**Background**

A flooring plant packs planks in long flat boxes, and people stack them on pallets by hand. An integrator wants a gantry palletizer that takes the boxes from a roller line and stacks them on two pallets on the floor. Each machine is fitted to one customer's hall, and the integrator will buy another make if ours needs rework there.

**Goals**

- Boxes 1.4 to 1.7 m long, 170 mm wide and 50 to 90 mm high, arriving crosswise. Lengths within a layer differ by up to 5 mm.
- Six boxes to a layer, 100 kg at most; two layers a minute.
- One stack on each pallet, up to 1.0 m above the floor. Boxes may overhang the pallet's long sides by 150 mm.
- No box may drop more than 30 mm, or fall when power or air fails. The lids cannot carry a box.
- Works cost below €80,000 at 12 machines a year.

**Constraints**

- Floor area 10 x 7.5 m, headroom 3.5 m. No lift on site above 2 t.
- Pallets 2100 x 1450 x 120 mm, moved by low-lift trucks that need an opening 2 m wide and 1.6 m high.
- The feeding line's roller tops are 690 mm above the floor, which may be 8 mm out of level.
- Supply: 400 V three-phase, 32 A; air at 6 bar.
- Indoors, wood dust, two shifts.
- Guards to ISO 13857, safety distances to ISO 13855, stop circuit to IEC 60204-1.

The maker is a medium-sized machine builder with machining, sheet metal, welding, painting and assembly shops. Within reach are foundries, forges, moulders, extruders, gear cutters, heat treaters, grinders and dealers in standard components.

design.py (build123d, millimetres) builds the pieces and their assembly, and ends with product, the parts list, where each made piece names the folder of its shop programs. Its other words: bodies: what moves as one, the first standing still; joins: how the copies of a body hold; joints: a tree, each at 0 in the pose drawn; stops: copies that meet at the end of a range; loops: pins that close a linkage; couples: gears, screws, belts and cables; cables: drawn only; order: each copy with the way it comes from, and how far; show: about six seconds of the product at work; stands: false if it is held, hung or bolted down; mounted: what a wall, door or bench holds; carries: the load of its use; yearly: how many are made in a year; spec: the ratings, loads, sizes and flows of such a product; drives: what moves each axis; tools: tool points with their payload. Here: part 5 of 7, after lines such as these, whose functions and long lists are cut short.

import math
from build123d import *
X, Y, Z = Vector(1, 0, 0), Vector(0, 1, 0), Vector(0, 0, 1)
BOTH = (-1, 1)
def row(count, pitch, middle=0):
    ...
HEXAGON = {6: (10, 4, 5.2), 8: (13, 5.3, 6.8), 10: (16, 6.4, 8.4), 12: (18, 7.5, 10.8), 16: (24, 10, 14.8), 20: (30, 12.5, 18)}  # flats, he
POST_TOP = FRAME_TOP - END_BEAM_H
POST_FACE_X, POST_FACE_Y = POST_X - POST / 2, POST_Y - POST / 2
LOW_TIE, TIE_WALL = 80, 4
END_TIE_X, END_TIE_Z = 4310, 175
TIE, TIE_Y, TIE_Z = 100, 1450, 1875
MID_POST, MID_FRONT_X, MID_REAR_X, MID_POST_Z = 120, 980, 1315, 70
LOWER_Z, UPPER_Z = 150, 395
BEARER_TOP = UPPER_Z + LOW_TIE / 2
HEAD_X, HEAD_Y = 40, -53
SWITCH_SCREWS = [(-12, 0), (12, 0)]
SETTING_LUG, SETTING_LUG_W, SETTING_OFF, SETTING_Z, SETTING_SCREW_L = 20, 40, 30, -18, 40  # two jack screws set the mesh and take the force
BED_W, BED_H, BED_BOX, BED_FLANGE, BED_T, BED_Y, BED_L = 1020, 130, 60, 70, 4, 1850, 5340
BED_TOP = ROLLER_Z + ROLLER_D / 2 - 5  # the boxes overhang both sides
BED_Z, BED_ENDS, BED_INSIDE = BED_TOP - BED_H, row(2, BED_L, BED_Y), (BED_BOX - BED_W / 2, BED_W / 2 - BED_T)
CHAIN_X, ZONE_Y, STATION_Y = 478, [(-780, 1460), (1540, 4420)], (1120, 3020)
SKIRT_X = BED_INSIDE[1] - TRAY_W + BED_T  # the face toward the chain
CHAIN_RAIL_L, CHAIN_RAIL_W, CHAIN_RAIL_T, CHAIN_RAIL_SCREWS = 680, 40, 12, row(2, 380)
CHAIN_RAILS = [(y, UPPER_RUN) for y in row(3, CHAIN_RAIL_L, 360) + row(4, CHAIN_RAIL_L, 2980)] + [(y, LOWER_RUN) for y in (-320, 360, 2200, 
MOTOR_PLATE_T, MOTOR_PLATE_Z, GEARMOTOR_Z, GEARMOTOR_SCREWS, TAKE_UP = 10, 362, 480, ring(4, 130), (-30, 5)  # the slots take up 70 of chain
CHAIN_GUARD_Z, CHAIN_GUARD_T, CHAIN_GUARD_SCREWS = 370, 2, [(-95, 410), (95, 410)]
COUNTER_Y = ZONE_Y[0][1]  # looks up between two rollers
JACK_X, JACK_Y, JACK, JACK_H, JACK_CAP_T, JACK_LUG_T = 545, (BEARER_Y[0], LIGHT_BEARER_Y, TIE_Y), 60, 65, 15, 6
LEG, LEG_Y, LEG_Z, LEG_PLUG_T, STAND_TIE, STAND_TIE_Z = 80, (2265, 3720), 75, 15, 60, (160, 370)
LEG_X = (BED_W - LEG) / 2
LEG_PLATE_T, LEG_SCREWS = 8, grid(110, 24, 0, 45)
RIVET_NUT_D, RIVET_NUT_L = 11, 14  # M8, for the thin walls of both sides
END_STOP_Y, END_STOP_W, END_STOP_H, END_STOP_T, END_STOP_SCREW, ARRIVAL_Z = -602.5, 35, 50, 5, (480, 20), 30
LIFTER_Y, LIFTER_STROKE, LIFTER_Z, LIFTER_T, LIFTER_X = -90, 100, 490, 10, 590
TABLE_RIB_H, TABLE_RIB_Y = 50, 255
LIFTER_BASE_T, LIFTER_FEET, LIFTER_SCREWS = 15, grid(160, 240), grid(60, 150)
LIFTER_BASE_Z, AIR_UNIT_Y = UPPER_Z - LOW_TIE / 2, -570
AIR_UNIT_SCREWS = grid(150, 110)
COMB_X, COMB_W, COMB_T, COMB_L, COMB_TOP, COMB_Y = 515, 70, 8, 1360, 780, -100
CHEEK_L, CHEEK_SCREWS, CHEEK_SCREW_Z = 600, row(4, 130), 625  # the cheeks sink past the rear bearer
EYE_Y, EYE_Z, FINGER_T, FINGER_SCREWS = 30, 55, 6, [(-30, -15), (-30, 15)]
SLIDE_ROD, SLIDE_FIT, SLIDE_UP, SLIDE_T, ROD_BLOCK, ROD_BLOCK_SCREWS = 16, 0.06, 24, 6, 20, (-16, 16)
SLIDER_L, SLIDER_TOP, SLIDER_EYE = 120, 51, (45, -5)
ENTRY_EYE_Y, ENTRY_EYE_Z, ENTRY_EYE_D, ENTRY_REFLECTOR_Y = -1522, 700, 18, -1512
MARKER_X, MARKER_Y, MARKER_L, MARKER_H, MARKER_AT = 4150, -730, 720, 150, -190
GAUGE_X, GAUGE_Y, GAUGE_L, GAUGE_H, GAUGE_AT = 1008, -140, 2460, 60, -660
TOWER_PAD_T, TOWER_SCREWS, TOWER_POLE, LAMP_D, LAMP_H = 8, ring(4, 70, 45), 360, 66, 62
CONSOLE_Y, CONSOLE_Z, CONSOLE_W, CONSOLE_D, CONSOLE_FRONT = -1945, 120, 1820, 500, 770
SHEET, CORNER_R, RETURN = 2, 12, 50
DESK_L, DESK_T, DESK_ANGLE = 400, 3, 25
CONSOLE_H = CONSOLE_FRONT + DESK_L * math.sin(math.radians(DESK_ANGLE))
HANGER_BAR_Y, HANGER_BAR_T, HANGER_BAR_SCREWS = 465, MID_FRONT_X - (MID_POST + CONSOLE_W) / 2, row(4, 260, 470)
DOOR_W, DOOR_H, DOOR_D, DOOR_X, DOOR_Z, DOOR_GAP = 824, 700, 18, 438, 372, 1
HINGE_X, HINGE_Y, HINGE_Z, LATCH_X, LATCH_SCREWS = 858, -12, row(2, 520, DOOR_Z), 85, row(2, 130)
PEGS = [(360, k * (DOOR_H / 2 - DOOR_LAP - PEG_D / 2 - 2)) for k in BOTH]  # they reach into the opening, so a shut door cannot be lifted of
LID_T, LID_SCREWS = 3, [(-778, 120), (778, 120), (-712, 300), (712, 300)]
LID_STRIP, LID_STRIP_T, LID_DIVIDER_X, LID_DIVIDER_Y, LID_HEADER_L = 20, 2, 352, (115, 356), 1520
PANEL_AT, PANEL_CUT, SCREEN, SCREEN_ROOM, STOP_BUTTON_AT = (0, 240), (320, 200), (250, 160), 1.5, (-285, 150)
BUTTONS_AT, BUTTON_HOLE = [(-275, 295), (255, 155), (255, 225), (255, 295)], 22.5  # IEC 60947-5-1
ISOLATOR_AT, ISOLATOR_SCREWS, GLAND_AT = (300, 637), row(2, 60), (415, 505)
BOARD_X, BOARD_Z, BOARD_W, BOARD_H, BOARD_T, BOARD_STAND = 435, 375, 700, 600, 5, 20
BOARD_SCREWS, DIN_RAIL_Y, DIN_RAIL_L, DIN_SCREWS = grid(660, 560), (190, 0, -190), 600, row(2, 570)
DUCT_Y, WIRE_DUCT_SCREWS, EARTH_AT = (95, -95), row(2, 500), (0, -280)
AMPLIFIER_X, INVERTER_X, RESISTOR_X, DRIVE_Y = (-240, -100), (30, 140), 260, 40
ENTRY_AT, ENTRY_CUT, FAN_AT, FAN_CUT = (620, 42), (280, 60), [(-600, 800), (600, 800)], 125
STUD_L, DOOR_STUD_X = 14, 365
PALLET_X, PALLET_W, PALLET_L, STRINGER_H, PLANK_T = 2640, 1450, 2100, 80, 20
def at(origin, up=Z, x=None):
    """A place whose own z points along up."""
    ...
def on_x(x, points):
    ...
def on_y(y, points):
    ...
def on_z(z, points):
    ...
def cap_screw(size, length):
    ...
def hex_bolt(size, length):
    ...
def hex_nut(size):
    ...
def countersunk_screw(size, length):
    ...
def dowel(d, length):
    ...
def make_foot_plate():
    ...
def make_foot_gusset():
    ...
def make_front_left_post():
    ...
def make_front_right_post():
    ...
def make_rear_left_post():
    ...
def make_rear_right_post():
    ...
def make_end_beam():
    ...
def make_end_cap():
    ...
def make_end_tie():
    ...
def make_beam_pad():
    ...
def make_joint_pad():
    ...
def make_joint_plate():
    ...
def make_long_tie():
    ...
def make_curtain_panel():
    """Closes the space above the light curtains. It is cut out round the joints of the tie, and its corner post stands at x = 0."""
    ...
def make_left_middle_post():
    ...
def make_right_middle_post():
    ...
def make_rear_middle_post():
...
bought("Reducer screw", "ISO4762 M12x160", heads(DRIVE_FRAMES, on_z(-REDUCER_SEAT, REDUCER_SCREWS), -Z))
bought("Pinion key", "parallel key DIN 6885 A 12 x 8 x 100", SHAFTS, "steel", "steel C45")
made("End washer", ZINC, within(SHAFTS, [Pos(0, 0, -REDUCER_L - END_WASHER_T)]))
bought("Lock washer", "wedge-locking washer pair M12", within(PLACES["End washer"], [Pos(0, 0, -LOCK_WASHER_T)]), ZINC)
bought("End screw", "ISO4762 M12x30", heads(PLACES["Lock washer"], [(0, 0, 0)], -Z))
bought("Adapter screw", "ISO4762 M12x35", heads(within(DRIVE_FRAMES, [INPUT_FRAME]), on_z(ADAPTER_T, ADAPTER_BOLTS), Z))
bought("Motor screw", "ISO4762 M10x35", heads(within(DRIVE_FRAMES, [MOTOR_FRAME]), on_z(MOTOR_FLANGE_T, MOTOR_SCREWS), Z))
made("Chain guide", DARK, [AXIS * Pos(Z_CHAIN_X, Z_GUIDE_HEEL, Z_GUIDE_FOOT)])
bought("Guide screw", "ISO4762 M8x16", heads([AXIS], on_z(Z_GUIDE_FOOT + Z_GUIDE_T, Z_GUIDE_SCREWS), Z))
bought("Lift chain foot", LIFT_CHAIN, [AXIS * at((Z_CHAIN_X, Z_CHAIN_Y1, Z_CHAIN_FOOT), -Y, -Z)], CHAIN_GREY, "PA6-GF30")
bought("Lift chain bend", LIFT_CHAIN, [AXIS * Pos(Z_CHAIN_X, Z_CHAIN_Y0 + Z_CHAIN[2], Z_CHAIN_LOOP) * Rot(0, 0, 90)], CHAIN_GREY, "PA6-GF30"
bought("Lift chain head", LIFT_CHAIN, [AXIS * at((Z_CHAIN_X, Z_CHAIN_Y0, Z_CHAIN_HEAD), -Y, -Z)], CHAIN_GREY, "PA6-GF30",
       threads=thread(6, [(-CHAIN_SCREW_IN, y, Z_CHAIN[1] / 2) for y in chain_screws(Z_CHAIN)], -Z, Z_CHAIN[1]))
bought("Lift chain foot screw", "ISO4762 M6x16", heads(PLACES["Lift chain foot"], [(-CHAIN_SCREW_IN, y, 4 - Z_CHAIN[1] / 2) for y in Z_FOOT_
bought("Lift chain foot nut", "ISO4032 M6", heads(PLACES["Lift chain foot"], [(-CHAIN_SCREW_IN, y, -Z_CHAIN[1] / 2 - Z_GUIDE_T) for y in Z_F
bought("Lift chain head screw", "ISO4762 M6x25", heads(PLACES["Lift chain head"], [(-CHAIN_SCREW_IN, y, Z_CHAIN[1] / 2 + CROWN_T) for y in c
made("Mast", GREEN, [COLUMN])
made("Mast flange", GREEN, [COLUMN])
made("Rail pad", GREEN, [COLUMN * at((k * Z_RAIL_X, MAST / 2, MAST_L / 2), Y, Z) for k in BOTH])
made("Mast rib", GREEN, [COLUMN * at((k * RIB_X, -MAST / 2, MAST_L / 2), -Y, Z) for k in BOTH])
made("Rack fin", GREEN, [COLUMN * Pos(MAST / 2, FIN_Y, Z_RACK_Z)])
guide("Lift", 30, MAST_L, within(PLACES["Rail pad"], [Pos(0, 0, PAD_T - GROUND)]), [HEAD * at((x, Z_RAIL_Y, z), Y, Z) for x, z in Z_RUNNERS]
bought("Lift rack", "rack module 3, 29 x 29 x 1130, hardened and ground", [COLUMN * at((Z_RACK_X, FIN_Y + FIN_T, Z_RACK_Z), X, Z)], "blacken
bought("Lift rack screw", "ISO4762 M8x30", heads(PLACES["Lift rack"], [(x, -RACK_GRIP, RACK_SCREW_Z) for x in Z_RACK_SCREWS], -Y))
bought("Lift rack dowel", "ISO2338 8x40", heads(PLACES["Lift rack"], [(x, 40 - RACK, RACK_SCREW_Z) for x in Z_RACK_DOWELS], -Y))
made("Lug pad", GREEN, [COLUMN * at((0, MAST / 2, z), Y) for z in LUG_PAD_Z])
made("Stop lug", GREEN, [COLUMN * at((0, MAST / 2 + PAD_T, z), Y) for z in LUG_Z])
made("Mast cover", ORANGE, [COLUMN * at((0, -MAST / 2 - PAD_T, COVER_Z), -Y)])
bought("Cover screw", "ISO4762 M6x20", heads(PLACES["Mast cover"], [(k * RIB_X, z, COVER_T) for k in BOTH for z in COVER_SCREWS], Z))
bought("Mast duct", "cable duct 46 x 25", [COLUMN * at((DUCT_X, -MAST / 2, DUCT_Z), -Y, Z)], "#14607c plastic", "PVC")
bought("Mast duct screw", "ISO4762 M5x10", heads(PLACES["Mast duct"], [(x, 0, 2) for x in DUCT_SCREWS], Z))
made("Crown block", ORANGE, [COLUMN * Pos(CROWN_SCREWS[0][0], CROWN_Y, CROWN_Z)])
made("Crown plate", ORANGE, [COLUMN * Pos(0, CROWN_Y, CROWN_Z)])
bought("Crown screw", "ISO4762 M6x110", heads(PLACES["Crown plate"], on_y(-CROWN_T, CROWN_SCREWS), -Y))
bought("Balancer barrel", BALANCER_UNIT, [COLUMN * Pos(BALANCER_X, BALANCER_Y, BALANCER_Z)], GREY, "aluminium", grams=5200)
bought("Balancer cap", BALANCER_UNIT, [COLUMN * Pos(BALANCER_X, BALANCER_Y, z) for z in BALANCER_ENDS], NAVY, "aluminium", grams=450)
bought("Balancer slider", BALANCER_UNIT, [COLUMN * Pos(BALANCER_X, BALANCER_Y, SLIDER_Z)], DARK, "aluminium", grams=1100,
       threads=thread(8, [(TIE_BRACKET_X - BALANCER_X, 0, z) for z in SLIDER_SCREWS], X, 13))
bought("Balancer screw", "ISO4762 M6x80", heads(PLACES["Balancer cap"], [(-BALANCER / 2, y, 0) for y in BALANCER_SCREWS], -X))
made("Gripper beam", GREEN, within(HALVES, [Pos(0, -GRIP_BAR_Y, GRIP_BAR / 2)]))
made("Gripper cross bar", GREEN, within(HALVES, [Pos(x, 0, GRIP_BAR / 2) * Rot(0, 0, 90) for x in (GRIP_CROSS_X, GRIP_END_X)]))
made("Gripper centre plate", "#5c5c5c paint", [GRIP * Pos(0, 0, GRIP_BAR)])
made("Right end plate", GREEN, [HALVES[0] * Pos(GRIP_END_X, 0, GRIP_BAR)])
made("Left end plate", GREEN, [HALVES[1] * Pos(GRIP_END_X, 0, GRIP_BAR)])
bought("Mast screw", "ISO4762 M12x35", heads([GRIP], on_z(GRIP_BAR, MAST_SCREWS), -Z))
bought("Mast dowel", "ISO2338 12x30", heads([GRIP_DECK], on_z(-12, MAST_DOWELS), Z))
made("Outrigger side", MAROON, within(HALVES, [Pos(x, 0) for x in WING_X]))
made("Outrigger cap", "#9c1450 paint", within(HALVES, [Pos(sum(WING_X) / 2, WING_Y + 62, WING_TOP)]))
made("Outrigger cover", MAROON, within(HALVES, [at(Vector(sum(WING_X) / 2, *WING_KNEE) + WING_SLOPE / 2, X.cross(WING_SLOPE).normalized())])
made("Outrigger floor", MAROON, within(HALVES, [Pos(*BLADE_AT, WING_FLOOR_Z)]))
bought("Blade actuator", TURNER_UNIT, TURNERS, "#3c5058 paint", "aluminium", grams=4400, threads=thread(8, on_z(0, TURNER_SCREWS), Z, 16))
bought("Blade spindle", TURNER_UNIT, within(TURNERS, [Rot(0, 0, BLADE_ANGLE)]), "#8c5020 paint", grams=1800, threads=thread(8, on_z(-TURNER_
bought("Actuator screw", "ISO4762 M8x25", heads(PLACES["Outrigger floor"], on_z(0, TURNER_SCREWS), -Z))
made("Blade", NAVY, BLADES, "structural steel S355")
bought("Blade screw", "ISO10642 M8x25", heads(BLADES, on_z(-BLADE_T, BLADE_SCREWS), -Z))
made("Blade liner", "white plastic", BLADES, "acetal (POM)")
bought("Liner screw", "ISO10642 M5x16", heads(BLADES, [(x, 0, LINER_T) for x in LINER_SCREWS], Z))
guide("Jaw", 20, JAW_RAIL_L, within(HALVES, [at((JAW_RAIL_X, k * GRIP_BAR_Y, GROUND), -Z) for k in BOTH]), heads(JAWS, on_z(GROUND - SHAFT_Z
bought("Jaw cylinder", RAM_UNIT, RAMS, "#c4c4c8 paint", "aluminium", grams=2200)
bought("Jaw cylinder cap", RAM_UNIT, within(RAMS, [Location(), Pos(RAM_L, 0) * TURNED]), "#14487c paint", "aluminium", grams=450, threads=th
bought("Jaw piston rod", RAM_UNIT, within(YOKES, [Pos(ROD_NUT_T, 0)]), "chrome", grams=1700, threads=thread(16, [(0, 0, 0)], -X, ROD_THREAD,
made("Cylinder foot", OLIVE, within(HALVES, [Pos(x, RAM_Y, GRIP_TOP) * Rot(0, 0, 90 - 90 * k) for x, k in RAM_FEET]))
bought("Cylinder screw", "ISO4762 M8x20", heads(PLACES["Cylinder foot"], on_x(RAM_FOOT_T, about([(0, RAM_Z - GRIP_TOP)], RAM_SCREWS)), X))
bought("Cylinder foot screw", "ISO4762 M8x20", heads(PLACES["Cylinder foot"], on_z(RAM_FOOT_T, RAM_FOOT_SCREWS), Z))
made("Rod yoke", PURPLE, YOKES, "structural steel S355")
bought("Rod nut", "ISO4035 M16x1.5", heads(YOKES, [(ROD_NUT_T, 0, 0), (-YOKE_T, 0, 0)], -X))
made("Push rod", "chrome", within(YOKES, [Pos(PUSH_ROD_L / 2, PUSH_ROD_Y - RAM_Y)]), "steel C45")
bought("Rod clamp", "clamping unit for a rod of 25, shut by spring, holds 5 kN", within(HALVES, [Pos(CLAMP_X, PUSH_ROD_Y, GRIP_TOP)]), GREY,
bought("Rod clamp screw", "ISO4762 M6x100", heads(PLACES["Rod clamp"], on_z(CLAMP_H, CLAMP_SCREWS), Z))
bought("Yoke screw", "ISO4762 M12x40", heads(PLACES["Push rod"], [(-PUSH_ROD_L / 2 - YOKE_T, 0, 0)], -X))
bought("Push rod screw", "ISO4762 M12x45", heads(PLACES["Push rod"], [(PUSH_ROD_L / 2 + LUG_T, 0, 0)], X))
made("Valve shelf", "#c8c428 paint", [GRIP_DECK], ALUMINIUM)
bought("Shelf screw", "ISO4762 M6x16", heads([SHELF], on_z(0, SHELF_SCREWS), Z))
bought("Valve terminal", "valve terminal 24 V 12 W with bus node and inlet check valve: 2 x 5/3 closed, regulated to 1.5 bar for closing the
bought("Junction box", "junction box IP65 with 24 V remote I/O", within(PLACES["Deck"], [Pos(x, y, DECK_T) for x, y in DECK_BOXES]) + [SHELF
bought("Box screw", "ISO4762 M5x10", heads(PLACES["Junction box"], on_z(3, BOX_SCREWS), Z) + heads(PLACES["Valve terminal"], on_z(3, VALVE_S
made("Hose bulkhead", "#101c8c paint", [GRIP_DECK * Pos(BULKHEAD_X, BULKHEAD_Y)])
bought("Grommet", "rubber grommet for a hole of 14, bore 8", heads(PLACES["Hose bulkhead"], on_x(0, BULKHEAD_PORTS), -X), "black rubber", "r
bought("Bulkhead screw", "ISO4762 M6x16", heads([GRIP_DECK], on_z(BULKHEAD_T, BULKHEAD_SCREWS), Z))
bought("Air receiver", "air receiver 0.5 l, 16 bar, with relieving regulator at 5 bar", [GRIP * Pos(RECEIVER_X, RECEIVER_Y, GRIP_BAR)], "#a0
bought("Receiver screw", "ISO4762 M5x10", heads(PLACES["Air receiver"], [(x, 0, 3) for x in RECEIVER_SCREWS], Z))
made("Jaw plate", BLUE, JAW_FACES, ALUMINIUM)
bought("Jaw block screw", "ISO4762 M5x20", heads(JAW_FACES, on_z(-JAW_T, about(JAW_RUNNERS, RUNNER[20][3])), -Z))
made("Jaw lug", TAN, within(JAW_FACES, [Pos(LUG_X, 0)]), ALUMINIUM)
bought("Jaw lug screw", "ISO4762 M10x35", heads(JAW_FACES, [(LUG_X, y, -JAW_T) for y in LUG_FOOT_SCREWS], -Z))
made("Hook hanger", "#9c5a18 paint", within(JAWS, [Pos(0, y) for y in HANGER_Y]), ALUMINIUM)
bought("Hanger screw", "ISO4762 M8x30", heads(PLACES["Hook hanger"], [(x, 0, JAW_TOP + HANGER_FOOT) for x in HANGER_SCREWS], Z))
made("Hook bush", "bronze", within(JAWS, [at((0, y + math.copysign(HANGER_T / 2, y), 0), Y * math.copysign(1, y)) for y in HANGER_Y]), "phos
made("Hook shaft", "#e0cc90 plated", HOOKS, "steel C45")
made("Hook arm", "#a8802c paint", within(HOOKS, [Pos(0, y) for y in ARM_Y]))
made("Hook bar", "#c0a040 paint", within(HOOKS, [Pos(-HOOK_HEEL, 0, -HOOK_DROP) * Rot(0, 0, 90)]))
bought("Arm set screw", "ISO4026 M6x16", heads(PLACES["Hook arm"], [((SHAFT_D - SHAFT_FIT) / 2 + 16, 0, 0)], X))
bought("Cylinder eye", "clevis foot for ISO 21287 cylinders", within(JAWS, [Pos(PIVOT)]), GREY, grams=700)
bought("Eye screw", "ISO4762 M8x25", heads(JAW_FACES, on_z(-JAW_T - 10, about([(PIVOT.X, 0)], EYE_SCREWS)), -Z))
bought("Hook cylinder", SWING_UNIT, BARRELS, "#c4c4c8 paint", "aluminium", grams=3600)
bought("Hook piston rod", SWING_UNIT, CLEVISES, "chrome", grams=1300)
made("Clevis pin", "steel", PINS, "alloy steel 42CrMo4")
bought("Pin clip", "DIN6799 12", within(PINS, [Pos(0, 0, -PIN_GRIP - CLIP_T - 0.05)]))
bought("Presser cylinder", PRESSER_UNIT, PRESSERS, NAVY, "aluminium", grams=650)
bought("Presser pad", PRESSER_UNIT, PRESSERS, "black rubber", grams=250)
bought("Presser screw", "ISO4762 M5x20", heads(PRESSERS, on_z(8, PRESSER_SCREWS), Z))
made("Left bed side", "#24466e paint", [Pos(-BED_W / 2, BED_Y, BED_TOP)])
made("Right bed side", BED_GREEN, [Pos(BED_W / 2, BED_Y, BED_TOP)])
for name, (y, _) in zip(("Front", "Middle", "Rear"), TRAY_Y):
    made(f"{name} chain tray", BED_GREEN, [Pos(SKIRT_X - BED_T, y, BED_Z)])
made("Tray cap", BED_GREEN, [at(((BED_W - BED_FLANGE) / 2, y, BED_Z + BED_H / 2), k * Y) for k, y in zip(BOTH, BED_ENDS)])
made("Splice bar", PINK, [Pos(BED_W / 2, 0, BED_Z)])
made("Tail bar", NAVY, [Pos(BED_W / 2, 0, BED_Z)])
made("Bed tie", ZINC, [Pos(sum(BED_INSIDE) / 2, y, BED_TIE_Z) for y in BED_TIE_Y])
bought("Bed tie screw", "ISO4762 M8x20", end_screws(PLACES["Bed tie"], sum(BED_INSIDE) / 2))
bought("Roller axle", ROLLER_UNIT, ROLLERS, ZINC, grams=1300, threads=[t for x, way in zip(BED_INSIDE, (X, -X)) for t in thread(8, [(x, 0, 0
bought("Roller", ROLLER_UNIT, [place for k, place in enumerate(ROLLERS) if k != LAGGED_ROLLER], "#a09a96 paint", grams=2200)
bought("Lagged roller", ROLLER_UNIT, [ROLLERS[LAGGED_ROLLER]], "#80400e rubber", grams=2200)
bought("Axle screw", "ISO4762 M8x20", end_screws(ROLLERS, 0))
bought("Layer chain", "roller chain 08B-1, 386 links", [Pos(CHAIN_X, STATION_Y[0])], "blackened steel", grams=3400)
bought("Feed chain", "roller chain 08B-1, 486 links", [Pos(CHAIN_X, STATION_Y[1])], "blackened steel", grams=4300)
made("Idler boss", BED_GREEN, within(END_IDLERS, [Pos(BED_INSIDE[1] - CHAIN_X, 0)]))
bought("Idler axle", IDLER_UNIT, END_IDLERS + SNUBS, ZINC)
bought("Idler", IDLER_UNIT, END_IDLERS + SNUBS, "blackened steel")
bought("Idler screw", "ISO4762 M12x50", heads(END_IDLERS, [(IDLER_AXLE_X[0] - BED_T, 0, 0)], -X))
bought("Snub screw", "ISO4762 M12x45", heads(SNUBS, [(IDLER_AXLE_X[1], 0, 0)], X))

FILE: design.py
bought("Chain rail", "polyethylene chain guide for 08B in a steel channel, 678 long", [Pos(BED_INSIDE[1], y, z) for y, z in CHAIN_RAILS], "#2c6a3c plastic", "HDPE", grams=600,
       threads=thread(6, [(0, y, -CHAIN_RAIL_T / 2) for y in CHAIN_RAIL_SCREWS], -X, 14))
bought("Chain rail screw", "ISO4762 M6x16", heads([Location()], on_x(BED_W / 2, RAIL_SCREW_HOLES), X))
JACKS = [Pos(i * JACK_X, y, BEARER_TOP) for i in BOTH for y in JACK_Y]
made("Jack post", GREEN, JACKS)
made("Jack cap", GREEN, within(JACKS, [Pos(0, 0, JACK_H)]))
made("Jack lug", RED, [Pos(i * BED_W / 2, y, BED_Z) * Rot(0, 0, -90 * i) for i in BOTH for y in JACK_Y])
JACK_AXES = [Pos(i * JACK_X, y) for i in BOTH for y in JACK_Y]
bought("Jack stud", "ROD M16x100", within(JACK_AXES, [Pos(0, 0, BED_Z + 30)]))
bought("Jack lock nut", "ISO4032 M16", within(JACK_AXES, [Pos(0, 0, BEARER_TOP + JACK_H + JACK_CAP_T)]))
bought("Jack lower nut", "ISO4032 M16", within(JACK_AXES, [Pos(0, 0, BED_Z - HEXAGON[16][2])]))
bought("Jack upper nut", "ISO4032 M16", within(JACK_AXES, [Pos(0, 0, BED_Z + JACK_LUG_T)]))
LEGS = [Pos(i * LEG_X, y) * Rot(0, 0, 90 - 90 * i) for i in BOTH for y in LEG_Y]
made("Leg", GREEN, within(LEGS, [Pos(0, 0, LEG_Z)]))
made("Leg plug", GREEN, within(LEGS, [Pos(0, 0, LEG_Z - LEG_PLUG_T)]))
made("Leg plate", GREEN, within(LEGS, [Pos(LEG / 2, 0, BED_Z)]))
bought("Leg screw", "ISO4762 M8x20", heads(PLACES["Leg plate"], on_x(LEG_PLATE_T, LEG_SCREWS), X))
bought("Levelling foot", "levelling foot M16, disc 110", LEGS, DARK, grams=700, threads=thread(16, [(0, 0, 34)], Z, 86, True))
made("Stand cross tie", GREEN, [Pos(0, y, z) for y in LEG_Y for z in STAND_TIE_Z])
made("Stand long tie", GREEN, [Pos(i * LEG_X, sum(LEG_Y) / 2, STAND_TIE_Z[0]) * Rot(0, 0, 90) for i in BOTH])
STATIONS = [Pos(SKIRT_X, y) for y in STATION_Y]
GEARMOTORS = within(STATIONS, [Pos(-MOTOR_PLATE_T, 0, GEARMOTOR_Z)])
GEARMOTOR_UNIT = "helical geared motor 0.75 kW 400 V, 63 rpm, 105 N m, with face flange"
made("Motor plate", BED_GREEN, STATIONS)
bought("Gearmotor", GEARMOTOR_UNIT, GEARMOTORS, DARK, "aluminium", grams=19000, threads=thread(8, on_x(0, GEARMOTOR_SCREWS), -X, 14))
bought("Gearmotor shaft", GEARMOTOR_UNIT, GEARMOTORS, "steel")
bought("Gearmotor screw", "ISO4762 M8x20", heads(GEARMOTORS, on_x(MOTOR_PLATE_T, GEARMOTOR_SCREWS), X))
bought("Motor sprocket", "sprocket 08B-18, bore 25 with keyway", [Pos(CHAIN_X, y, GEARMOTOR_Z) for y in STATION_Y], "blackened steel", "steel C45", threads=thread(8, [(16, -25, 0)], Y, 12.5))
bought("Sprocket screw", "ISO4026 M8x12", heads(PLACES["Motor sprocket"], [(16, -24.5, 0)], -Y))
made("Guard spacer", ZINC, heads(STATIONS, on_x(0, CHAIN_GUARD_SCREWS), X))
made("Chain guard", BED_GREEN, [Pos(BED_W / 2, y) for y in STATION_Y], SHEET_STEEL)
bought("Chain guard screw", "ISO4762 M6x65", heads(PLACES["Chain guard"], on_x(0, CHAIN_GUARD_SCREWS), X))
made("Tail plate", BED_GREEN, [Pos(BED_W / 2, BED_Y + BED_L / 2 - 190, BED_Z)])
made("End stop", RED, [Pos(0, END_STOP_Y, BED_TOP) * TURNED])
bought("End stop screw", "ISO4762 M8x16", heads(PLACES["End stop"], [(-k * END_STOP_SCREW[0], END_STOP_SCREW[1], END_STOP_T) for k in BOTH], Z))
bought("Rivet nut", "blind rivet nut M8, steel, flush head", [place for k, stop in enumerate(PLACES["End stop screw"])
       for place in heads(PLACES["Leg plate"][2 * k:2 * k + 2], on_x(0, LEG_SCREWS), X) + [stop * Pos(0, 0, -END_STOP_T)]], ZINC, threads=thread(8, [(0, 0, 0)], -Z, RIVET_NUT_L))
bought("Arrival sensor", "photoelectric switch 24 V 0.5 W, diffuse", within(PLACES["End stop"], [at((0, END_STOP_T, ARRIVAL_Z), -Y)]), BLACK, "PBT-GF30", grams=60)
bought("Arrival sensor screw", "ISO4762 M4x25", heads(PLACES["Arrival sensor"], on_z(-20, SWITCH_SCREWS), -Z))
bought("Box counter", "laser switch 24 V 0.5 W, diffuse, with background suppression", [Pos(0, COUNTER_Y, BEARER_TOP)], BLACK, "PBT-GF30", grams=60)
bought("Box counter screw", "ISO4762 M4x25", heads(PLACES["Box counter"], on_z(20, SWITCH_SCREWS), Z))
LIFTER, LIFTER_UNIT = Pos(0, LIFTER_Y, LIFTER_BASE_Z), "guided air cylinder 100 x 100, with end lock for 5.4 kN at the top and a reed switch at each end"
TABLE = Pos(0, LIFTER_Y, LIFTER_Z)
made("Lifter base", GREEN, [LIFTER])
bought("Lifter cylinder", LIFTER_UNIT, [LIFTER], GREY, "aluminium", grams=8000)
bought("Lifter piston", LIFTER_UNIT, [LIFTER], "steel", grams=6500, threads=thread(10, on_z(LIFTER_RISE, LIFTER_SCREWS), -Z, 18))
bought("Lifter foot screw", "ISO4762 M10x25", heads([LIFTER], on_z(10, LIFTER_FEET), Z))
bought("Air unit", "air service unit G1/2, 6 bar, with 24 V 5 W dump valve and bistable 5/2 valve, its lifting side with a piloted check valve", [Pos(0, AIR_UNIT_Y, LIFTER_BASE_Z)], GREY, "aluminium", grams=1800)
bought("Air unit screw", "ISO4762 M6x12", heads(PLACES["Air unit"], on_z(3, AIR_UNIT_SCREWS), Z))
made("Lifter table", TAN, [TABLE])
made("Table rib", TAN, [TABLE * Pos(0, k * TABLE_RIB_Y, LIFTER_T) for k in BOTH])
bought("Table screw", "ISO4762 M10x25", heads([TABLE], on_z(LIFTER_T, LIFTER_SCREWS), Z))
CHEEKS = [TABLE * Rot(0, 0, turn) * Pos(LIFTER_X, 0) for turn in (180, 0)]
made("Lifter cheek", PINK, CHEEKS)
made("Comb carrier", "#8c4414 paint", within(CHEEKS, [Pos(0, 0, CHEEK_SCREW_Z - LIFTER_Z)]))
bought("Cheek screw", "ISO4762 M10x20", heads(PLACES["Comb carrier"], [(LIFTER_T, y, 0) for y in CHEEK_SCREWS], X))
COMBS = [Pos(0, COMB_Y, COMB_TOP) * Rot(0, 0, turn) for turn in (180, 0)]
made("Comb web", RED, within(COMBS, [Pos(LIFTER_X - LIFTER_T, 0, -COMB_T)]))
made("Lifter comb", RED, within(COMBS, [Pos(COMB_X, 0)]))

# Sensors and signal tower
made("Sensor finger", RED, [Pos(i * (MID_FRONT_X + LOW_TIE / 2 + FINGER_T), EYE_Y, LOWER_Z + LOW_TIE / 2 + FINGER_T) * Rot(0, 0, 90 - 90 * i) for i in BOTH])
made("Reflector finger", "#a83c0c paint", [Pos(i * (END_TIE_X - LOW_TIE / 2 - FINGER_T), EYE_Y, END_TIE_Z + LOW_TIE / 2 + FINGER_T) * Rot(0, 0, 90 + 90 * i) for i in BOTH])
bought("Finger screw", "ISO4762 M4x12", heads(PLACES["Sensor finger"] + PLACES["Reflector finger"], [(-LOW_TIE / 2 - FINGER_T, y, 0) for _, y in FINGER_SCREWS], Z))
bought("Pallet sensor", "photoelectric switch 24 V 0.5 W, retro-reflective", heads(PLACES["Sensor finger"], [(0, 0, 25 - SENSOR_DROP)], X), "#6c100c plastic", "PBT-GF30", grams=60)
bought("Pallet sensor screw", "ISO4762 M4x25", heads(PLACES["Pallet sensor"], on_z(20, SWITCH_SCREWS), Z))
bought("Reflector", "prism reflector 50 x 36", heads(PLACES["Reflector finger"], [(0, 0, 25 - REFLECTOR_DROP)], X), "#9a9a9a plastic", "acrylic")
bought("Reflector screw", "ISO4762 M4x10", heads(PLACES["Reflector"], on_z(6, SWITCH_SCREWS), Z))
ENTRY_EYES = [at((i * CONSOLE_W / 2, ENTRY_EYE_Y, ENTRY_EYE_Z), i * X, Z) for i in BOTH]
bought("Entry sensor", "photoelectric switch M18, 24 V 0.5 W, retro-reflective", ENTRY_EYES, DARK, "PBT-GF30", grams=40, threads=thread(ENTRY_EYE_D, [(0, 0, 0)], -Z, 30, True, 1))
bought("Entry sensor nut", "sensor nut M18 x 1", within(ENTRY_EYES, [Pos(0, 0, -SHEET)]), BLACK, "PBT-GF30", threads=thread(ENTRY_EYE_D, [(0, 0, 0)], -Z, 5, False, 1))
bought("Entry reflector", "prism reflector 50 x 36", [at((i * POST_FACE_X, ENTRY_REFLECTOR_Y, ENTRY_EYE_Z), -i * X, Z) for i in BOTH], "#9a9a9a plastic", "acrylic")
bought("Entry reflector screw", "ISO4762 M4x12", heads(PLACES["Entry reflector"], on_z(6, SWITCH_SCREWS), Z))
MARKERS = [at((i * MARKER_X, MARKER_Y, POST_TOP - MARKER_H + 30), -i * X, -i * Y) for i in BOTH]
GAUGE = at((GAUGE_X, GAUGE_Y, UPPER_Z - LOW_TIE / 2 - GAUGE_H + 30), X, Y)
SLIDES = [(MARKERS[0], MARKER_L, MARKER_AT), (MARKERS[1], MARKER_L, -MARKER_AT), (GAUGE, GAUGE_L, GAUGE_AT)]
made("Marker plate", TEAL, MARKERS)
made("Gauge plate", "#1c4c8c paint", [GAUGE])
made("Marker rod", "chrome", within(MARKERS, [Pos(0, 0, SLIDE_UP)]), "steel C45")
made("Gauge rod", "chrome", [GAUGE * Pos(0, 0, SLIDE_UP)], "steel C45")
made("Rod block", "#9c8444 paint", [frame * Rot(0, 0, turn) * Pos(length / 2 - ROD_BLOCK, 0) for turn in (0, 180) for frame, length, _ in SLIDES], ALUMINIUM)
bought("Rod block screw", "ISO4762 M5x45", heads(PLACES["Rod block"], [(0, y, 40) for y in ROD_BLOCK_SCREWS], Z))
SLIDERS = [frame * Pos(where, 0) for frame, _, where in SLIDES]
made("Marker slider", MAROON, SLIDERS[:2], ALUMINIUM, "sensor_slider")
made("Gauge slider", "#5c5c60 paint", SLIDERS[2:], ALUMINIUM, "sensor_slider")
bought("Slider knob", "star knob 50 with M8 x 26 stud", within(SLIDERS, [Pos(0, 0, SLIDE_UP + (SLIDE_ROD - SLIDE_FIT) / 2)]), BLACK, "PA6", threads=thread(8, [(0, 0, 0)], Z, 26, True))
bought("Marker laser", "line laser 24 V 1 W, class 1, fanned along the bay to mark the pallet's place on the floor", heads(SLIDERS[:2], [(0, -35, 30)], -Y), DARK, "PBT-GF30", grams=70)
bought("Slide sensor", "laser distance sensor 24 V 1 W, class 1", [SLIDERS[2] * Pos(*SLIDER_EYE, SLIDER_TOP) * Rot(0, 0, -90)], DARK, "PBT-GF30", grams=70)  # looks level at the stack
bought("Slide sensor screw", "ISO4762 M4x30", heads(PLACES["Marker laser"] + PLACES["Slide sensor"], on_z(20, SWITCH_SCREWS), Z))
TOWER, TOWER_UNIT = Pos(0, -TIE_Y, TIE_Z + TIE / 2 + TOWER_PAD_T), "signal tower 24 V 6 W, three lamps"
made("Tower pad", GREEN, [TOWER * Pos(0, 0, -TOWER_PAD_T)])
bought("Tower pole", TOWER_UNIT, [TOWER], "#8c8880 plastic", "ABS", grams=400)
for tier, (lamp, colour) in enumerate((("Green", "#14581c"), ("Amber", "#84480c"), ("Red", "#701014"))):
    bought(f"{lamp} lamp", TOWER_UNIT, [TOWER * Pos(0, 0, TOWER_POLE + tier * LAMP_H)], f"{colour} plastic", "PC", grams=80)
bought("Tower cap", TOWER_UNIT, [TOWER * Pos(0, 0, TOWER_POLE + 3 * LAMP_H)], "#8c8880 plastic", "ABS", grams=30)
bought("Tower screw", "ISO4762 M5x12", heads([TOWER], on_z(6, TOWER_SCREWS), Z))

# Console
CONSOLE = Pos(0, CONSOLE_Y, CONSOLE_Z)
DESK = CONSOLE * Pos(0, 0, CONSOLE_FRONT) * Rot(DESK_ANGLE, 0, 0)
LID = DESK * Pos(0, 0, DESK_T + LID_T)
REAR_WALL, RIGHT_WALL = CONSOLE * Pos(0, CONSOLE_D), CONSOLE * Pos(CONSOLE_W / 2, 0)
made("Left console side", CABINET, [CONSOLE * Pos(-CONSOLE_W / 2, 0)], SHEET_STEEL)
made("Right console side", CABINET, [RIGHT_WALL], SHEET_STEEL)
made("Console floor", CABINET, [CONSOLE], SHEET_STEEL)
made("Console back", CABINET, [REAR_WALL], SHEET_STEEL)
made("Console front", CABINET, [CONSOLE], SHEET_STEEL)
made("Console top", BEIGE, [REAR_WALL * Pos(0, 0, CONSOLE_H)], SHEET_STEEL)
made("Desk", BEIGE, [DESK], SHEET_STEEL)

made("Desk lid", BEIGE, [DESK * Pos(0, 0, DESK_T)], SHEET_STEEL)
made("Lid header", BEIGE, [LID * Pos(0, LID_DIVIDER_Y[1] + LID_STRIP / 2)], SHEET_STEEL)
made("Lid divider", BEIGE, [LID * Pos(k * LID_DIVIDER_X, sum(LID_DIVIDER_Y) / 2) * Rot(0, 0, 90) for k in BOTH], SHEET_STEEL)
made("Hanger bar", GREEN, [CONSOLE * Pos(i * CONSOLE_W / 2, HANGER_BAR_Y) * Rot(0, 0, 90 - 90 * i) for i in BOTH])
bought("Console screw", "ISO4762 M8x10", heads(PLACES["Hanger bar"], [(-SHEET, 0, z) for z in HANGER_BAR_SCREWS], -X))
bought("Lid screw", "slotted panel screw M6, head 44", heads([LID], on_z(0, LID_SCREWS), Z), DARK, threads=thread(6, [(0, 0, 0)], -Z, 12, True))
bought("Lid nut", "weld nut DIN 929 M6", heads([DESK], on_z(0, LID_SCREWS), -Z), "steel", threads=thread(6, [(0, 0, 0)], Z, 5))
PANEL_UNIT = "touch panel 12 inch, 24 V 15 W"
bought("Touch panel", PANEL_UNIT, [LID * Pos(*PANEL_AT)], "#4a4c50 plastic", "PC-ABS", grams=1700)
bought("Touch screen", PANEL_UNIT, [LID * Pos(*PANEL_AT)], "#1c1c1c plastic", "glass", grams=200)
BUTTON_THREAD = thread(22, [(0, 0, 0)], -Z, 20, True, 1.5)
bought("Push button", "push button head 22 with legend holder", heads([LID], on_z(0, BUTTONS_AT), Z), "#404040 plastic", "PA6", threads=BUTTON_THREAD)
bought("Stop button", "emergency stop button head 22, turn to release", [LID * Pos(*STOP_BUTTON_AT), STOP_BOX * Pos(0, 0, 54)], "#a01010 plastic", "PA6", threads=BUTTON_THREAD)
bought("Stop collar", "yellow emergency stop disc 110", [LID * Pos(*STOP_BUTTON_AT)], "#c8c818 plastic", "PVC")
bought("Contact block", "ring nut with two-pole contact block, 24 V 2 A", heads([LID], on_z(-LID_T, BUTTONS_AT + [STOP_BUTTON_AT]), Z), BLACK, "PA6", threads=thread(22, [(0, 0, 0)], -Z, 20, False, 1.5))
ISOLATOR = RIGHT_WALL * at((0, *ISOLATOR_AT), X)
bought("Isolator", "main switch, three poles, 400 V 32 A, with earth terminal", [ISOLATOR * Pos(0, 0, -SHEET)], BLACK, "PA6 V0", grams=300, threads=thread(4, [(0, y, 0) for y in ISOLATOR_SCREWS], -Z, 14))
bought("Isolator handle", "lockable handle for the main switch", [ISOLATOR], "#b88414 plastic", "PA6")
bought("Isolator screw", "ISO4762 M4x20", heads([ISOLATOR], [(0, y, 8) for y in ISOLATOR_SCREWS], Z))
bought("Gland", "cable gland M25 x 1.5", heads([RIGHT_WALL], on_x(0, [GLAND_AT]), X), "#505050 plastic", "PA6", threads=thread(25, [(0, 0, 0)], -Z, 12, True, 1.5))
bought("Gland nut", "gland lock nut M25 x 1.5", heads([RIGHT_WALL], on_x(-SHEET, [GLAND_AT]), X), "#505050 plastic", "PA6", threads=thread(25, [(0, 0, 0)], -Z, 6, False, 1.5))
bought("Mains plug", "mains plug IEC 60309, five poles, 400 V 32 A", [CONSOLE * Pos(600, GLAND_AT[0], 36 - CONSOLE_Z)], "#a01010 plastic", "PA6", grams=280)
bought("Cable entry", "snap-in cable entry frame with strain relief", heads([REAR_WALL], on_y(0, [ENTRY_AT]), Y), BLACK, "PA6")
bought("Filter fan", "snap-in filter fan 24 V 5 W", heads([REAR_WALL], on_y(0, FAN_AT[:1]), Y), "#b0ae98 plastic", "ABS V0", grams=450)
bought("Outlet filter", "snap-in outlet filter", heads([REAR_WALL], on_y(0, FAN_AT[1:]), Y), "#b0ae98 plastic", "ABS V0", grams=150)
DOORS = [CONSOLE * at((i * DOOR_X, -DOOR_GAP - DOOR_D, DOOR_Z), -Y, i * X) for i in BOTH]
LOCKS = within(DOORS, [Pos(LATCH_X - DOOR_X, 0)])
made("Door", CABINET, DOORS, SHEET_STEEL)
made("Door peg", ZINC, within(DOORS, [Pos(x, y, -SHEET) for x, y in PEGS]))
bought("Door peg screw", "ISO7380 M6x12", heads(DOORS, on_z(0, PEGS), Z))
made("Chart holder", "#6c6448 paint", [DOORS[0] * TURNED * Pos(-40, -185)], SHEET_STEEL)
HINGES = [CONSOLE * Pos(i * HINGE_X, HINGE_Y, z) for i in BOTH for z in HINGE_Z]
bought("Hinge pin", "weld-on hinge 80 x 14", HINGES, CABINET)
bought("Hinge socket", "weld-on hinge 80 x 14", [hinge * Rot(0, 0, turn) for hinge, turn in zip(HINGES, (180, 180, 0, 0))], CABINET)
LOCK_UNIT = "cabinet lock with key and latching handle"
bought("Lock plate", LOCK_UNIT, LOCKS, "#b08c10 plastic", "zinc", threads=thread(5, [(0, y, 0) for y in LATCH_SCREWS], Z, 10))
bought("Lock handle", LOCK_UNIT, LOCKS, "#b08010 plastic", "zinc", threads=thread(5, [(0, 0, -LATCH_DEEP - 3.8)], Z, 12))
bought("Lock plate screw", "ISO4762 M5x10", heads(LOCKS, [(0, y, -SHEET) for y in LATCH_SCREWS], -Z))
bought("Lock cam", "lock cam 45 with square hole", LOCKS, ZINC)
bought("Lock cam screw", "ISO4762 M5x10", heads(LOCKS, [(0, 0, -LATCH_DEEP - 4)], -Z))
BOARDS = [REAR_WALL * at((i * BOARD_X, -SHEET - BOARD_STAND - BOARD_T, BOARD_Z), -Y) for i in BOTH]
made("Board bar", CABINET, within(BOARDS, [Pos(x, 0, -BOARD_T) for x, _ in BOARD_SCREWS[::2]]))
made("Control board", ZINC, BOARDS[:1])
made("Drive board", ZINC, BOARDS[1:])
bought("Board screw", "ISO4762 M8x16", heads(BOARDS, on_z(0, BOARD_SCREWS), Z))
bought("Earth screw", "ISO4762 M5x6", heads(BOARDS, on_z(0, [EARTH_AT]), Z))
bought("Earth stud", "weld-on earthing stud M6 with lug and nut", heads(DOORS, [(DOOR_STUD_X, 0, -SHEET)], -Z) + heads([REAR_WALL], [(0, -SHEET, 170)], -Y)
       + heads([LID], [(200, 300, -LID_T)], -Z) + [at((MID_FRONT_X - MID_POST / 2, 30 - TIE_Y, 260), -X)], "copper")
RAILS = [BOARDS[0] * Pos(0, y) for y in DIN_RAIL_Y]
bought("Mounting rail", "mounting rail EN 60715, 35 x 7.5", RAILS, ZINC)
bought("Wiring duct", "slotted wiring duct 40 x 60", [BOARDS[0] * Pos(0, y) for y in DUCT_Y], "#8c8c8c plastic", "PVC")
bought("Mounting rail screw", "ISO4762 M5x6", heads(BOARDS[:1], on_z(1, DIN_RAIL_HOLES), Z))
bought("Wiring duct screw", "ISO4762 M5x8", heads(BOARDS[:1], on_z(2, WIRE_DUCT_HOLES), Z))
LIGHT = "#c8c8c0 plastic"
bought("Breaker", "circuit breaker, three poles, 400 V 16 A", [RAILS[0] * Pos(x, 0) for x in row(4, 58, -150)], LIGHT, "PA6 V0", grams=350)
bought("Contactor", "contactor 400 V 32 A, coil 24 V", [RAILS[0] * Pos(x, 0) for x in row(2, 50, 40)], "#50545c plastic", "PA6 V0", grams=400)
bought("Power supply", "power supply 400 V to 24 V 10 A", [RAILS[0] * Pos(200, 0)], GREY, "aluminium", grams=1000)
bought("Controller", "modular PLC 24 V 20 W with motion bus, 32 inputs and 16 outputs", [RAILS[1] * Pos(-110, 0)], "#50545c plastic", "PC V0", grams=1500)
bought("Safety relay", "modular safety relay 24 V 8 W, four two-channel inputs, six two-channel outputs", [RAILS[1] * Pos(130, 0)], "#d8c020 plastic", "PC V0", grams=600)
bought("Brake relay", "relay 24 V 6 A with two force-guided contacts in series", [RAILS[1] * Pos(x, 0) for x in row(2, 20, 200)], LIGHT, "PC V0", grams=70)
bought("Terminal row", "row of 40 terminals 4 mm2 with earth terminals", [RAILS[2]], "#8c8c8c plastic", "PA6 V0", grams=600)
bought("Servo drive", "servo drive 400 V 3 kW, 9 A, 27 A peak, safe torque off", [BOARDS[1] * Pos(x, DRIVE_Y) for x in AMPLIFIER_X], "#30343c plastic", "aluminium", grams=4200)
bought("Inverter", "frequency inverter 400 V 0.75 kW, safe torque off", [BOARDS[1] * Pos(x, DRIVE_Y) for x in INVERTER_X], "#30343c plastic", "aluminium", grams=1400)
bought("Braking resistor", "braking resistor 40 ohm 500 W", [BOARDS[1] * Pos(RESISTOR_X, DRIVE_Y)], "aluminium", "aluminium", grams=1500)
bought("Drive screw", "ISO4762 M5x8", heads(BOARDS[1:], on_z(3, DRIVE_HOLES), Z))

bought("Pallet", "timber pallet 2100 x 1450", [Pos(i * PALLET_X, HEAD_Y) for i in BOTH], "#c49a7c wood", "pine", prop=True)


def stand_all(piece, places):
    return [place * piece for place in places]


if __name__ == "__main__":
    assembly = Compound(children=[
        *stand_all(make_foot_plate(), PLACES["Foot plate"]),  # Foot plate
        *stand_all(make_front_left_post(), PLACES["Front left post"]),  # Front left post
        *stand_all(make_rear_left_post(), PLACES["Rear left post"]),  # Rear left post
        *stand_all(make_front_right_post(), PLACES["Front right post"]),  # Front right post
        *stand_all(make_rear_right_post(), PLACES["Rear right post"]),  # Rear right post
        *stand_all(make_foot_gusset(), PLACES["Foot gusset"]),  # Foot gusset
        *stand_all(make_end_beam(), PLACES["End beam"]),  # End beam
        *stand_all(make_end_cap(), PLACES["End cap"]),  # End cap
        *stand_all(make_end_tie(), PLACES["End tie"]),  # End tie
        *stand_all(make_beam_pad(), PLACES["Beam pad"]),  # Beam pad
        *stand_all(make_joint_pad(), PLACES["Joint pad"]),  # Joint pad
        *stand_all(make_joint_plate(), PLACES["Joint plate"]),  # Joint plate
        *stand_all(hex_bolt(12, 25), PLACES["Joint bolt"]),  # Joint bolt
        *stand_all(make_long_tie(), PLACES["Long tie"]),  # Long tie
        *stand_all(make_curtain_panel(), PLACES["Curtain panel"]),  # Curtain panel
        *stand_all(make_left_middle_post(), PLACES["Left middle post"]),  # Left middle post
        *stand_all(make_right_middle_post(), PLACES["Right middle post"]),  # Right middle post
        *stand_all(make_rear_middle_post(), PLACES["Rear middle post"]),  # Rear middle post
        *stand_all(make_shoe_plate(), PLACES["Shoe plate"]),  # Shoe plate
        *stand_all(make_shoe_upright(), PLACES["Shoe upright"]),  # Shoe upright
        *stand_all(make_rear_cross_tie(), PLACES["Rear cross tie"]),  # Rear cross tie
        *stand_all(make_lower_side_tie(), PLACES["Lower side tie"]),  # Lower side tie
        *stand_all(make_upper_side_tie(), PLACES["Upper side tie"]),  # Upper side tie
        *stand_all(make_side_strut(), PLACES["Side strut"]),  # Side strut
        *stand_all(make_bearer(), PLACES["Bearer"]),  # Bearer
        *stand_all(make_light_bearer(), PLACES["Light bearer"]),  # Light bearer
        *stand_all(make_trunking(), PLACES["Trunking"]),  # Trunking
        *stand_all(make_brace(), PLACES["Brace"]),  # Brace
        *stand_all(make_end_guard_rail(), PLACES["End guard rail"]),  # End guard rail
        *stand_all(make_end_mesh(), PLACES["End mesh"]),  # End mesh
        *stand_all(make_rear_guard_rail(), PLACES["Rear guard rail"]),  # Rear guard rail
        *stand_all(make_rear_mesh(), PLACES["Rear mesh"]),  # Rear mesh
        *stand_all(make_infeed_guard_rail(), PLACES["Infeed guard rail"]),  # Infeed guard rail
        *stand_all(make_infeed_mesh(), PLACES["Infeed mesh"]),  # Infeed mesh
        *stand_all(make_desk_guard_rail(), PLACES["Desk guard rail"]),  # Desk guard rail
        *stand_all(make_desk_mesh(), PLACES["Desk mesh"]),  # Desk mesh
        *stand_all(make_guard_stile(), PLACES["Guard stile"]),  # Guard stile
        *stand_all(make_infeed_guard_stile(), PLACES["Infeed guard stile"]),  # Infeed guard stile
        *stand_all(make_desk_guard_stile(), PLACES["Desk guard stile"]),  # Desk guard stile
        *stand_all(make_long_guard_angle(), PLACES["Long guard angle"]),  # Long guard angle
        *stand_all(make_short_guard_angle(), PLACES["Short guard angle"]),  # Short guard angle
        *stand_all(cap_screw(6, 12), PLACES["Guard screw"]),  # Guard screw
        *stand_all(make_light_curtain(), PLACES["Light curtain"]),  # Light curtain
        *stand_all(cap_screw(6, 40), PLACES["Curtain screw"]),  # Curtain screw
        *stand_all(make_stop_box_pad(), PLACES["Stop box pad"]),  # Stop box pad
        *stand_all(make_stop_box(), PLACES["Stop box"]),  # Stop box
        *stand_all(cap_screw(5, 8), PLACES["Stop box screw"]),  # Stop box screw
        *stand_all(make_left_front_flange(), PLACES["Left front flange"]),  # Left front flange
        *stand_all(make_right_front_flange(), PLACES["Right front flange"]),  # Right front flange
        *stand_all(make_rear_flange(), PLACES["Rear flange"]),  # Rear flange
        *stand_all(make_left_web(), PLACES["Left web"]),  # Left web
        *stand_all(make_right_web(), PLACES["Right web"]),  # Right web
        *stand_all(make_beam_diaphragm(), PLACES["Beam diaphragm"]),  # Beam diaphragm
        *stand_all(make_beam_sole(), PLACES["Beam sole"]),  # Beam sole
        *stand_all(make_beam_end_plate(), PLACES["Beam end plate"]),  # Beam end plate
        *stand_all(make_beam_doubler(), PLACES["Beam doubler"]),  # Beam doubler
        *stand_all(make_beam_seat(), PLACES["Beam seat"]),  # Beam seat
        *stand_all(make_seat_gusset(), PLACES["Seat gusset"]),  # Seat gusset
        *stand_all(make_chain_strap(), PLACES["Chain strap"]),  # Chain strap
        *stand_all(hex_bolt(20, 45), PLACES["Seat bolt"]),  # Seat bolt
        *stand_all(dowel(12, 40), PLACES["Seat dowel"]),  # Seat dowel
        *stand_all(make_travel_rail(), PLACES["Travel rail"]),  # Travel rail
        *stand_all(make_travel_block(), PLACES["Travel block"]),  # Travel block
        *stand_all(cap_screw(8, 30), PLACES["Travel rail screw"]),  # Travel rail screw
        *stand_all(make_travel_rack(), PLACES["Travel rack"]),  # Travel rack
        *stand_all(cap_screw(8, 35), PLACES["Travel rack screw"]),  # Travel rack screw
        *stand_all(dowel(8, 40), PLACES["Travel rack dowel"]),  # Travel rack dowel
        *stand_all(dowel(8, 20), PLACES["Datum pin"]),  # Datum pin
        *stand_all(make_zone_cam(), PLACES["Zone cam"]),  # Zone cam
        *stand_all(make_limit_cam(), PLACES["Limit cam"]),  # Limit cam
        *stand_all(countersunk_screw(6, 35), PLACES["Cam screw"]),  # Cam screw
        *stand_all(make_buffer_bracket(), PLACES["Buffer bracket"]),  # Buffer bracket
        *stand_all(make_buffer_gusset(), PLACES["Buffer gusset"]),  # Buffer gusset
        *stand_all(make_buffer(), PLACES["Buffer"]),  # Buffer
        *stand_all(cap_screw(10, 30), PLACES["Buffer screw"]),  # Buffer screw
        *stand_all(cap_screw(12, 30), PLACES["Buffer bolt"]),  # Buffer bolt
        *stand_all(dowel(12, 30), PLACES["Buffer dowel"]),  # Buffer dowel
        *stand_all(make_trough_angle(), PLACES["Trough angle"]),  # Trough angle
        *stand_all(make_glide_bar(), PLACES["Glide bar"]),  # Glide bar
        *stand_all(make_travel_chain_foot(), PLACES["Travel chain foot"]),  # Travel chain foot
        *stand_all(make_travel_chain_bend(), PLACES["Travel chain bend"]),  # Travel chain bend
        *stand_all(make_travel_chain_tow(), PLACES["Travel chain tow"]),  # Travel chain tow
        *stand_all(cap_screw(6, 55), PLACES["Chain foot screw"]),  # Chain foot screw
        *stand_all(cap_screw(6, 20), PLACES["Chain tow screw"]),  # Chain tow screw
        *stand_all(make_carriage_plate(), PLACES["Carriage plate"]),  # Carriage plate
        *stand_all(cap_screw(8, 35), PLACES["Travel block screw"]),  # Travel block screw
        *stand_all(make_block_riser(), PLACES["Block riser"]),  # Block riser
        *stand_all(cap_screw(8, 100), PLACES["Lift block screw"]),  # Lift block screw
        *stand_all(make_striker(), PLACES["Striker"]),  # Striker
        *stand_all(cap_screw(12, 40), PLACES["Striker screw"]),  # Striker screw
        *stand_all(dowel(16, 40), PLACES["Striker dowel"]),  # Striker dowel
        *stand_all(make_stop_block(), PLACES["Stop block"]),  # Stop block
        *stand_all(cap_screw(12, 45), PLACES["Stop block screw"]),  # Stop block screw
        *stand_all(make_bumper(), PLACES["Bumper"]),  # Bumper
        *stand_all(make_limit_switch(), PLACES["Limit switch"]),  # Limit switch
        *stand_all(cap_screw(4, 30), PLACES["Limit switch screw"]),  # Limit switch screw
        *stand_all(make_balancer_bracket(), PLACES["Balancer bracket"]),  # Balancer bracket
        *stand_all(cap_screw(10, 25), PLACES["Balancer bracket screw"]),  # Balancer bracket screw
        *stand_all(cap_screw(8, 16), PLACES["Slider screw"]),  # Slider screw
        *stand_all(make_deck(), PLACES["Deck"]),  # Deck
        *stand_all(make_deck_post(), PLACES["Deck post"]),  # Deck post
        *stand_all(cap_screw(8, 25), PLACES["Deck post screw"]),  # Deck post screw
        *stand_all(make_travel_standoff(), PLACES["Travel standoff"]),  # Travel standoff
        *stand_all(cap_screw(12, 45), PLACES["Travel standoff screw"]),  # Travel standoff screw
        *stand_all(dowel(10, 40), PLACES["Travel standoff dowel"]),  # Travel standoff dowel
        *stand_all(make_travel_reducer(), PLACES["Travel reducer"]),  # Travel reducer
        *stand_all(make_travel_worm_wheel(), PLACES["Travel worm wheel"]),  # Travel worm wheel
        *stand_all(make_travel_worm(), PLACES["Travel worm"]),  # Travel worm
        *stand_all(make_travel_pinion(), PLACES["Travel pinion"]),  # Travel pinion
        *stand_all(make_motor_adapter(), PLACES["Travel motor adapter"]),  # Travel motor adapter
        *stand_all(make_travel_motor(), PLACES["Travel motor"]),  # Travel motor
        *stand_all(make_travel_rotor(), PLACES["Travel rotor"]),  # Travel rotor
        *stand_all(make_travel_brake(), PLACES["Travel brake"]),  # Travel brake
        *stand_all(make_travel_encoder(), PLACES["Travel encoder"]),  # Travel encoder
        *stand_all(make_lift_standoff(), PLACES["Lift standoff"]),  # Lift standoff
        *stand_all(cap_screw(12, 45), PLACES["Lift standoff screw"]),  # Lift standoff screw
        *stand_all(dowel(10, 40), PLACES["Lift standoff dowel"]),  # Lift standoff dowel
        *stand_all(make_lift_reducer(), PLACES["Lift reducer"]),  # Lift reducer
        *stand_all(make_lift_worm_wheel(), PLACES["Lift worm wheel"]),  # Lift worm wheel
        *stand_all(make_lift_worm(), PLACES["Lift worm"]),  # Lift worm
        *stand_all(make_lift_pinion(), PLACES["Lift pinion"]),  # Lift pinion
        *stand_all(make_motor_adapter(), PLACES["Lift motor adapter"]),  # Lift motor adapter
        *stand_all(make_lift_motor(), PLACES["Lift motor"]),  # Lift motor
        *stand_all(make_lift_rotor(), PLACES["Lift rotor"]),  # Lift rotor
        *stand_all(make_lift_brake(), PLACES["Lift brake"]),  # Lift brake
        *stand_all(make_lift_encoder(), PLACES["Lift encoder"]),  # Lift encoder
        *stand_all(make_reducer_mount(), PLACES["Reducer mount"]),  # Reducer mount
        *stand_all(make_setting_lug(), PLACES["Setting lug"]),  # Setting lug
        *stand_all(hex_bolt(10, SETTING_SCREW_L), PLACES["Setting screw"]),  # Setting screw
        *stand_all(hex_nut(10), PLACES["Setting nut"]),  # Setting nut
        *stand_all(cap_screw(12, 160), PLACES["Reducer screw"]),  # Reducer screw
        *stand_all(make_pinion_key(), PLACES["Pinion key"]),  # Pinion key
        *stand_all(make_end_washer(), PLACES["End washer"]),  # End washer
        *stand_all(make_lock_washer(), PLACES["Lock washer"]),  # Lock washer
        *stand_all(cap_screw(12, 30), PLACES["End screw"]),  # End screw
        *stand_all(cap_screw(12, 35), PLACES["Adapter screw"]),  # Adapter screw
        *stand_all(cap_screw(10, 35), PLACES["Motor screw"]),  # Motor screw
        *stand_all(make_chain_guide(), PLACES["Chain guide"]),  # Chain guide
        *stand_all(cap_screw(8, 16), PLACES["Guide screw"]),  # Guide screw
        *stand_all(make_lift_chain_foot(), PLACES["Lift chain foot"]),  # Lift chain foot
        *stand_all(make_lift_chain_bend(), PLACES["Lift chain bend"]),  # Lift chain bend
        *stand_all(make_lift_chain_head(), PLACES["Lift chain head"]),  # Lift chain head
        *stand_all(cap_screw(6, 16), PLACES["Lift chain foot screw"]),  # Lift chain foot screw
        *stand_all(hex_nut(6), PLACES["Lift chain foot nut"]),  # Lift chain foot nut
        *stand_all(cap_screw(6, 25), PLACES["Lift chain head screw"]),  # Lift chain head screw
        *stand_all(make_mast(), PLACES["Mast"]),  # Mast
        *stand_all(make_mast_flange(), PLACES["Mast flange"]),  # Mast flange
        *stand_all(make_rail_pad(), PLACES["Rail pad"]),  # Rail pad
        *stand_all(make_mast_rib(), PLACES["Mast rib"]),  # Mast rib
        *stand_all(make_rack_fin(), PLACES["Rack fin"]),  # Rack fin
        *stand_all(make_lift_rail(), PLACES["Lift rail"]),  # Lift rail
        *stand_all(make_lift_block(), PLACES["Lift block"]),  # Lift block
        *stand_all(cap_screw(8, 25), PLACES["Lift rail screw"]),  # Lift rail screw
        *stand_all(make_lift_rack(), PLACES["Lift rack"]),  # Lift rack
        *stand_all(cap_screw(8, 30), PLACES["Lift rack screw"]),  # Lift rack screw
        *stand_all(dowel(8, 40), PLACES["Lift rack dowel"]),  # Lift rack dowel
        *stand_all(make_lug_pad(), PLACES["Lug pad"]),  # Lug pad
        *stand_all(make_stop_lug(), PLACES["Stop lug"]),  # Stop lug
        *stand_all(make_mast_cover(), PLACES["Mast cover"]),  # Mast cover
        *stand_all(cap_screw(6, 20), PLACES["Cover screw"]),  # Cover screw
        *stand_all(make_mast_duct(), PLACES["Mast duct"]),  # Mast duct
        *stand_all(cap_screw(5, 10), PLACES["Mast duct screw"]),  # Mast duct screw
        *stand_all(make_crown_block(), PLACES["Crown block"]),  # Crown block
        *stand_all(make_crown_plate(), PLACES["Crown plate"]),  # Crown plate
        *stand_all(cap_screw(6, 110), PLACES["Crown screw"]),  # Crown screw
        *stand_all(make_balancer_barrel(), PLACES["Balancer barrel"]),  # Balancer barrel
        *stand_all(make_balancer_cap(), PLACES["Balancer cap"]),  # Balancer cap
        *stand_all(make_balancer_slider(), PLACES["Balancer slider"]),  # Balancer slider
        *stand_all(cap_screw(6, 80), PLACES["Balancer screw"]),  # Balancer screw
        *stand_all(make_gripper_beam(), PLACES["Gripper beam"]),  # Gripper beam
        *stand_all(make_gripper_cross_bar(), PLACES["Gripper cross bar"]),  # Gripper cross bar
        *stand_all(make_gripper_centre_plate(), PLACES["Gripper centre plate"]),  # Gripper centre plate
        *stand_all(make_right_end_plate(), PLACES["Right end plate"]),  # Right end plate
        *stand_all(make_left_end_plate(), PLACES["Left end plate"]),  # Left end plate
        *stand_all(cap_screw(12, 35), PLACES["Mast screw"]),  # Mast screw
        *stand_all(dowel(12, 30), PLACES["Mast dowel"]),  # Mast dowel
        *stand_all(make_outrigger_side(), PLACES["Outrigger side"]),  # Outrigger side
        *stand_all(make_outrigger_cap(), PLACES["Outrigger cap"]),  # Outrigger cap
        *stand_all(make_outrigger_cover(), PLACES["Outrigger cover"]),  # Outrigger cover
        *stand_all(make_outrigger_floor(), PLACES["Outrigger floor"]),  # Outrigger floor
        *stand_all(make_blade_actuator(), PLACES["Blade actuator"]),  # Blade actuator
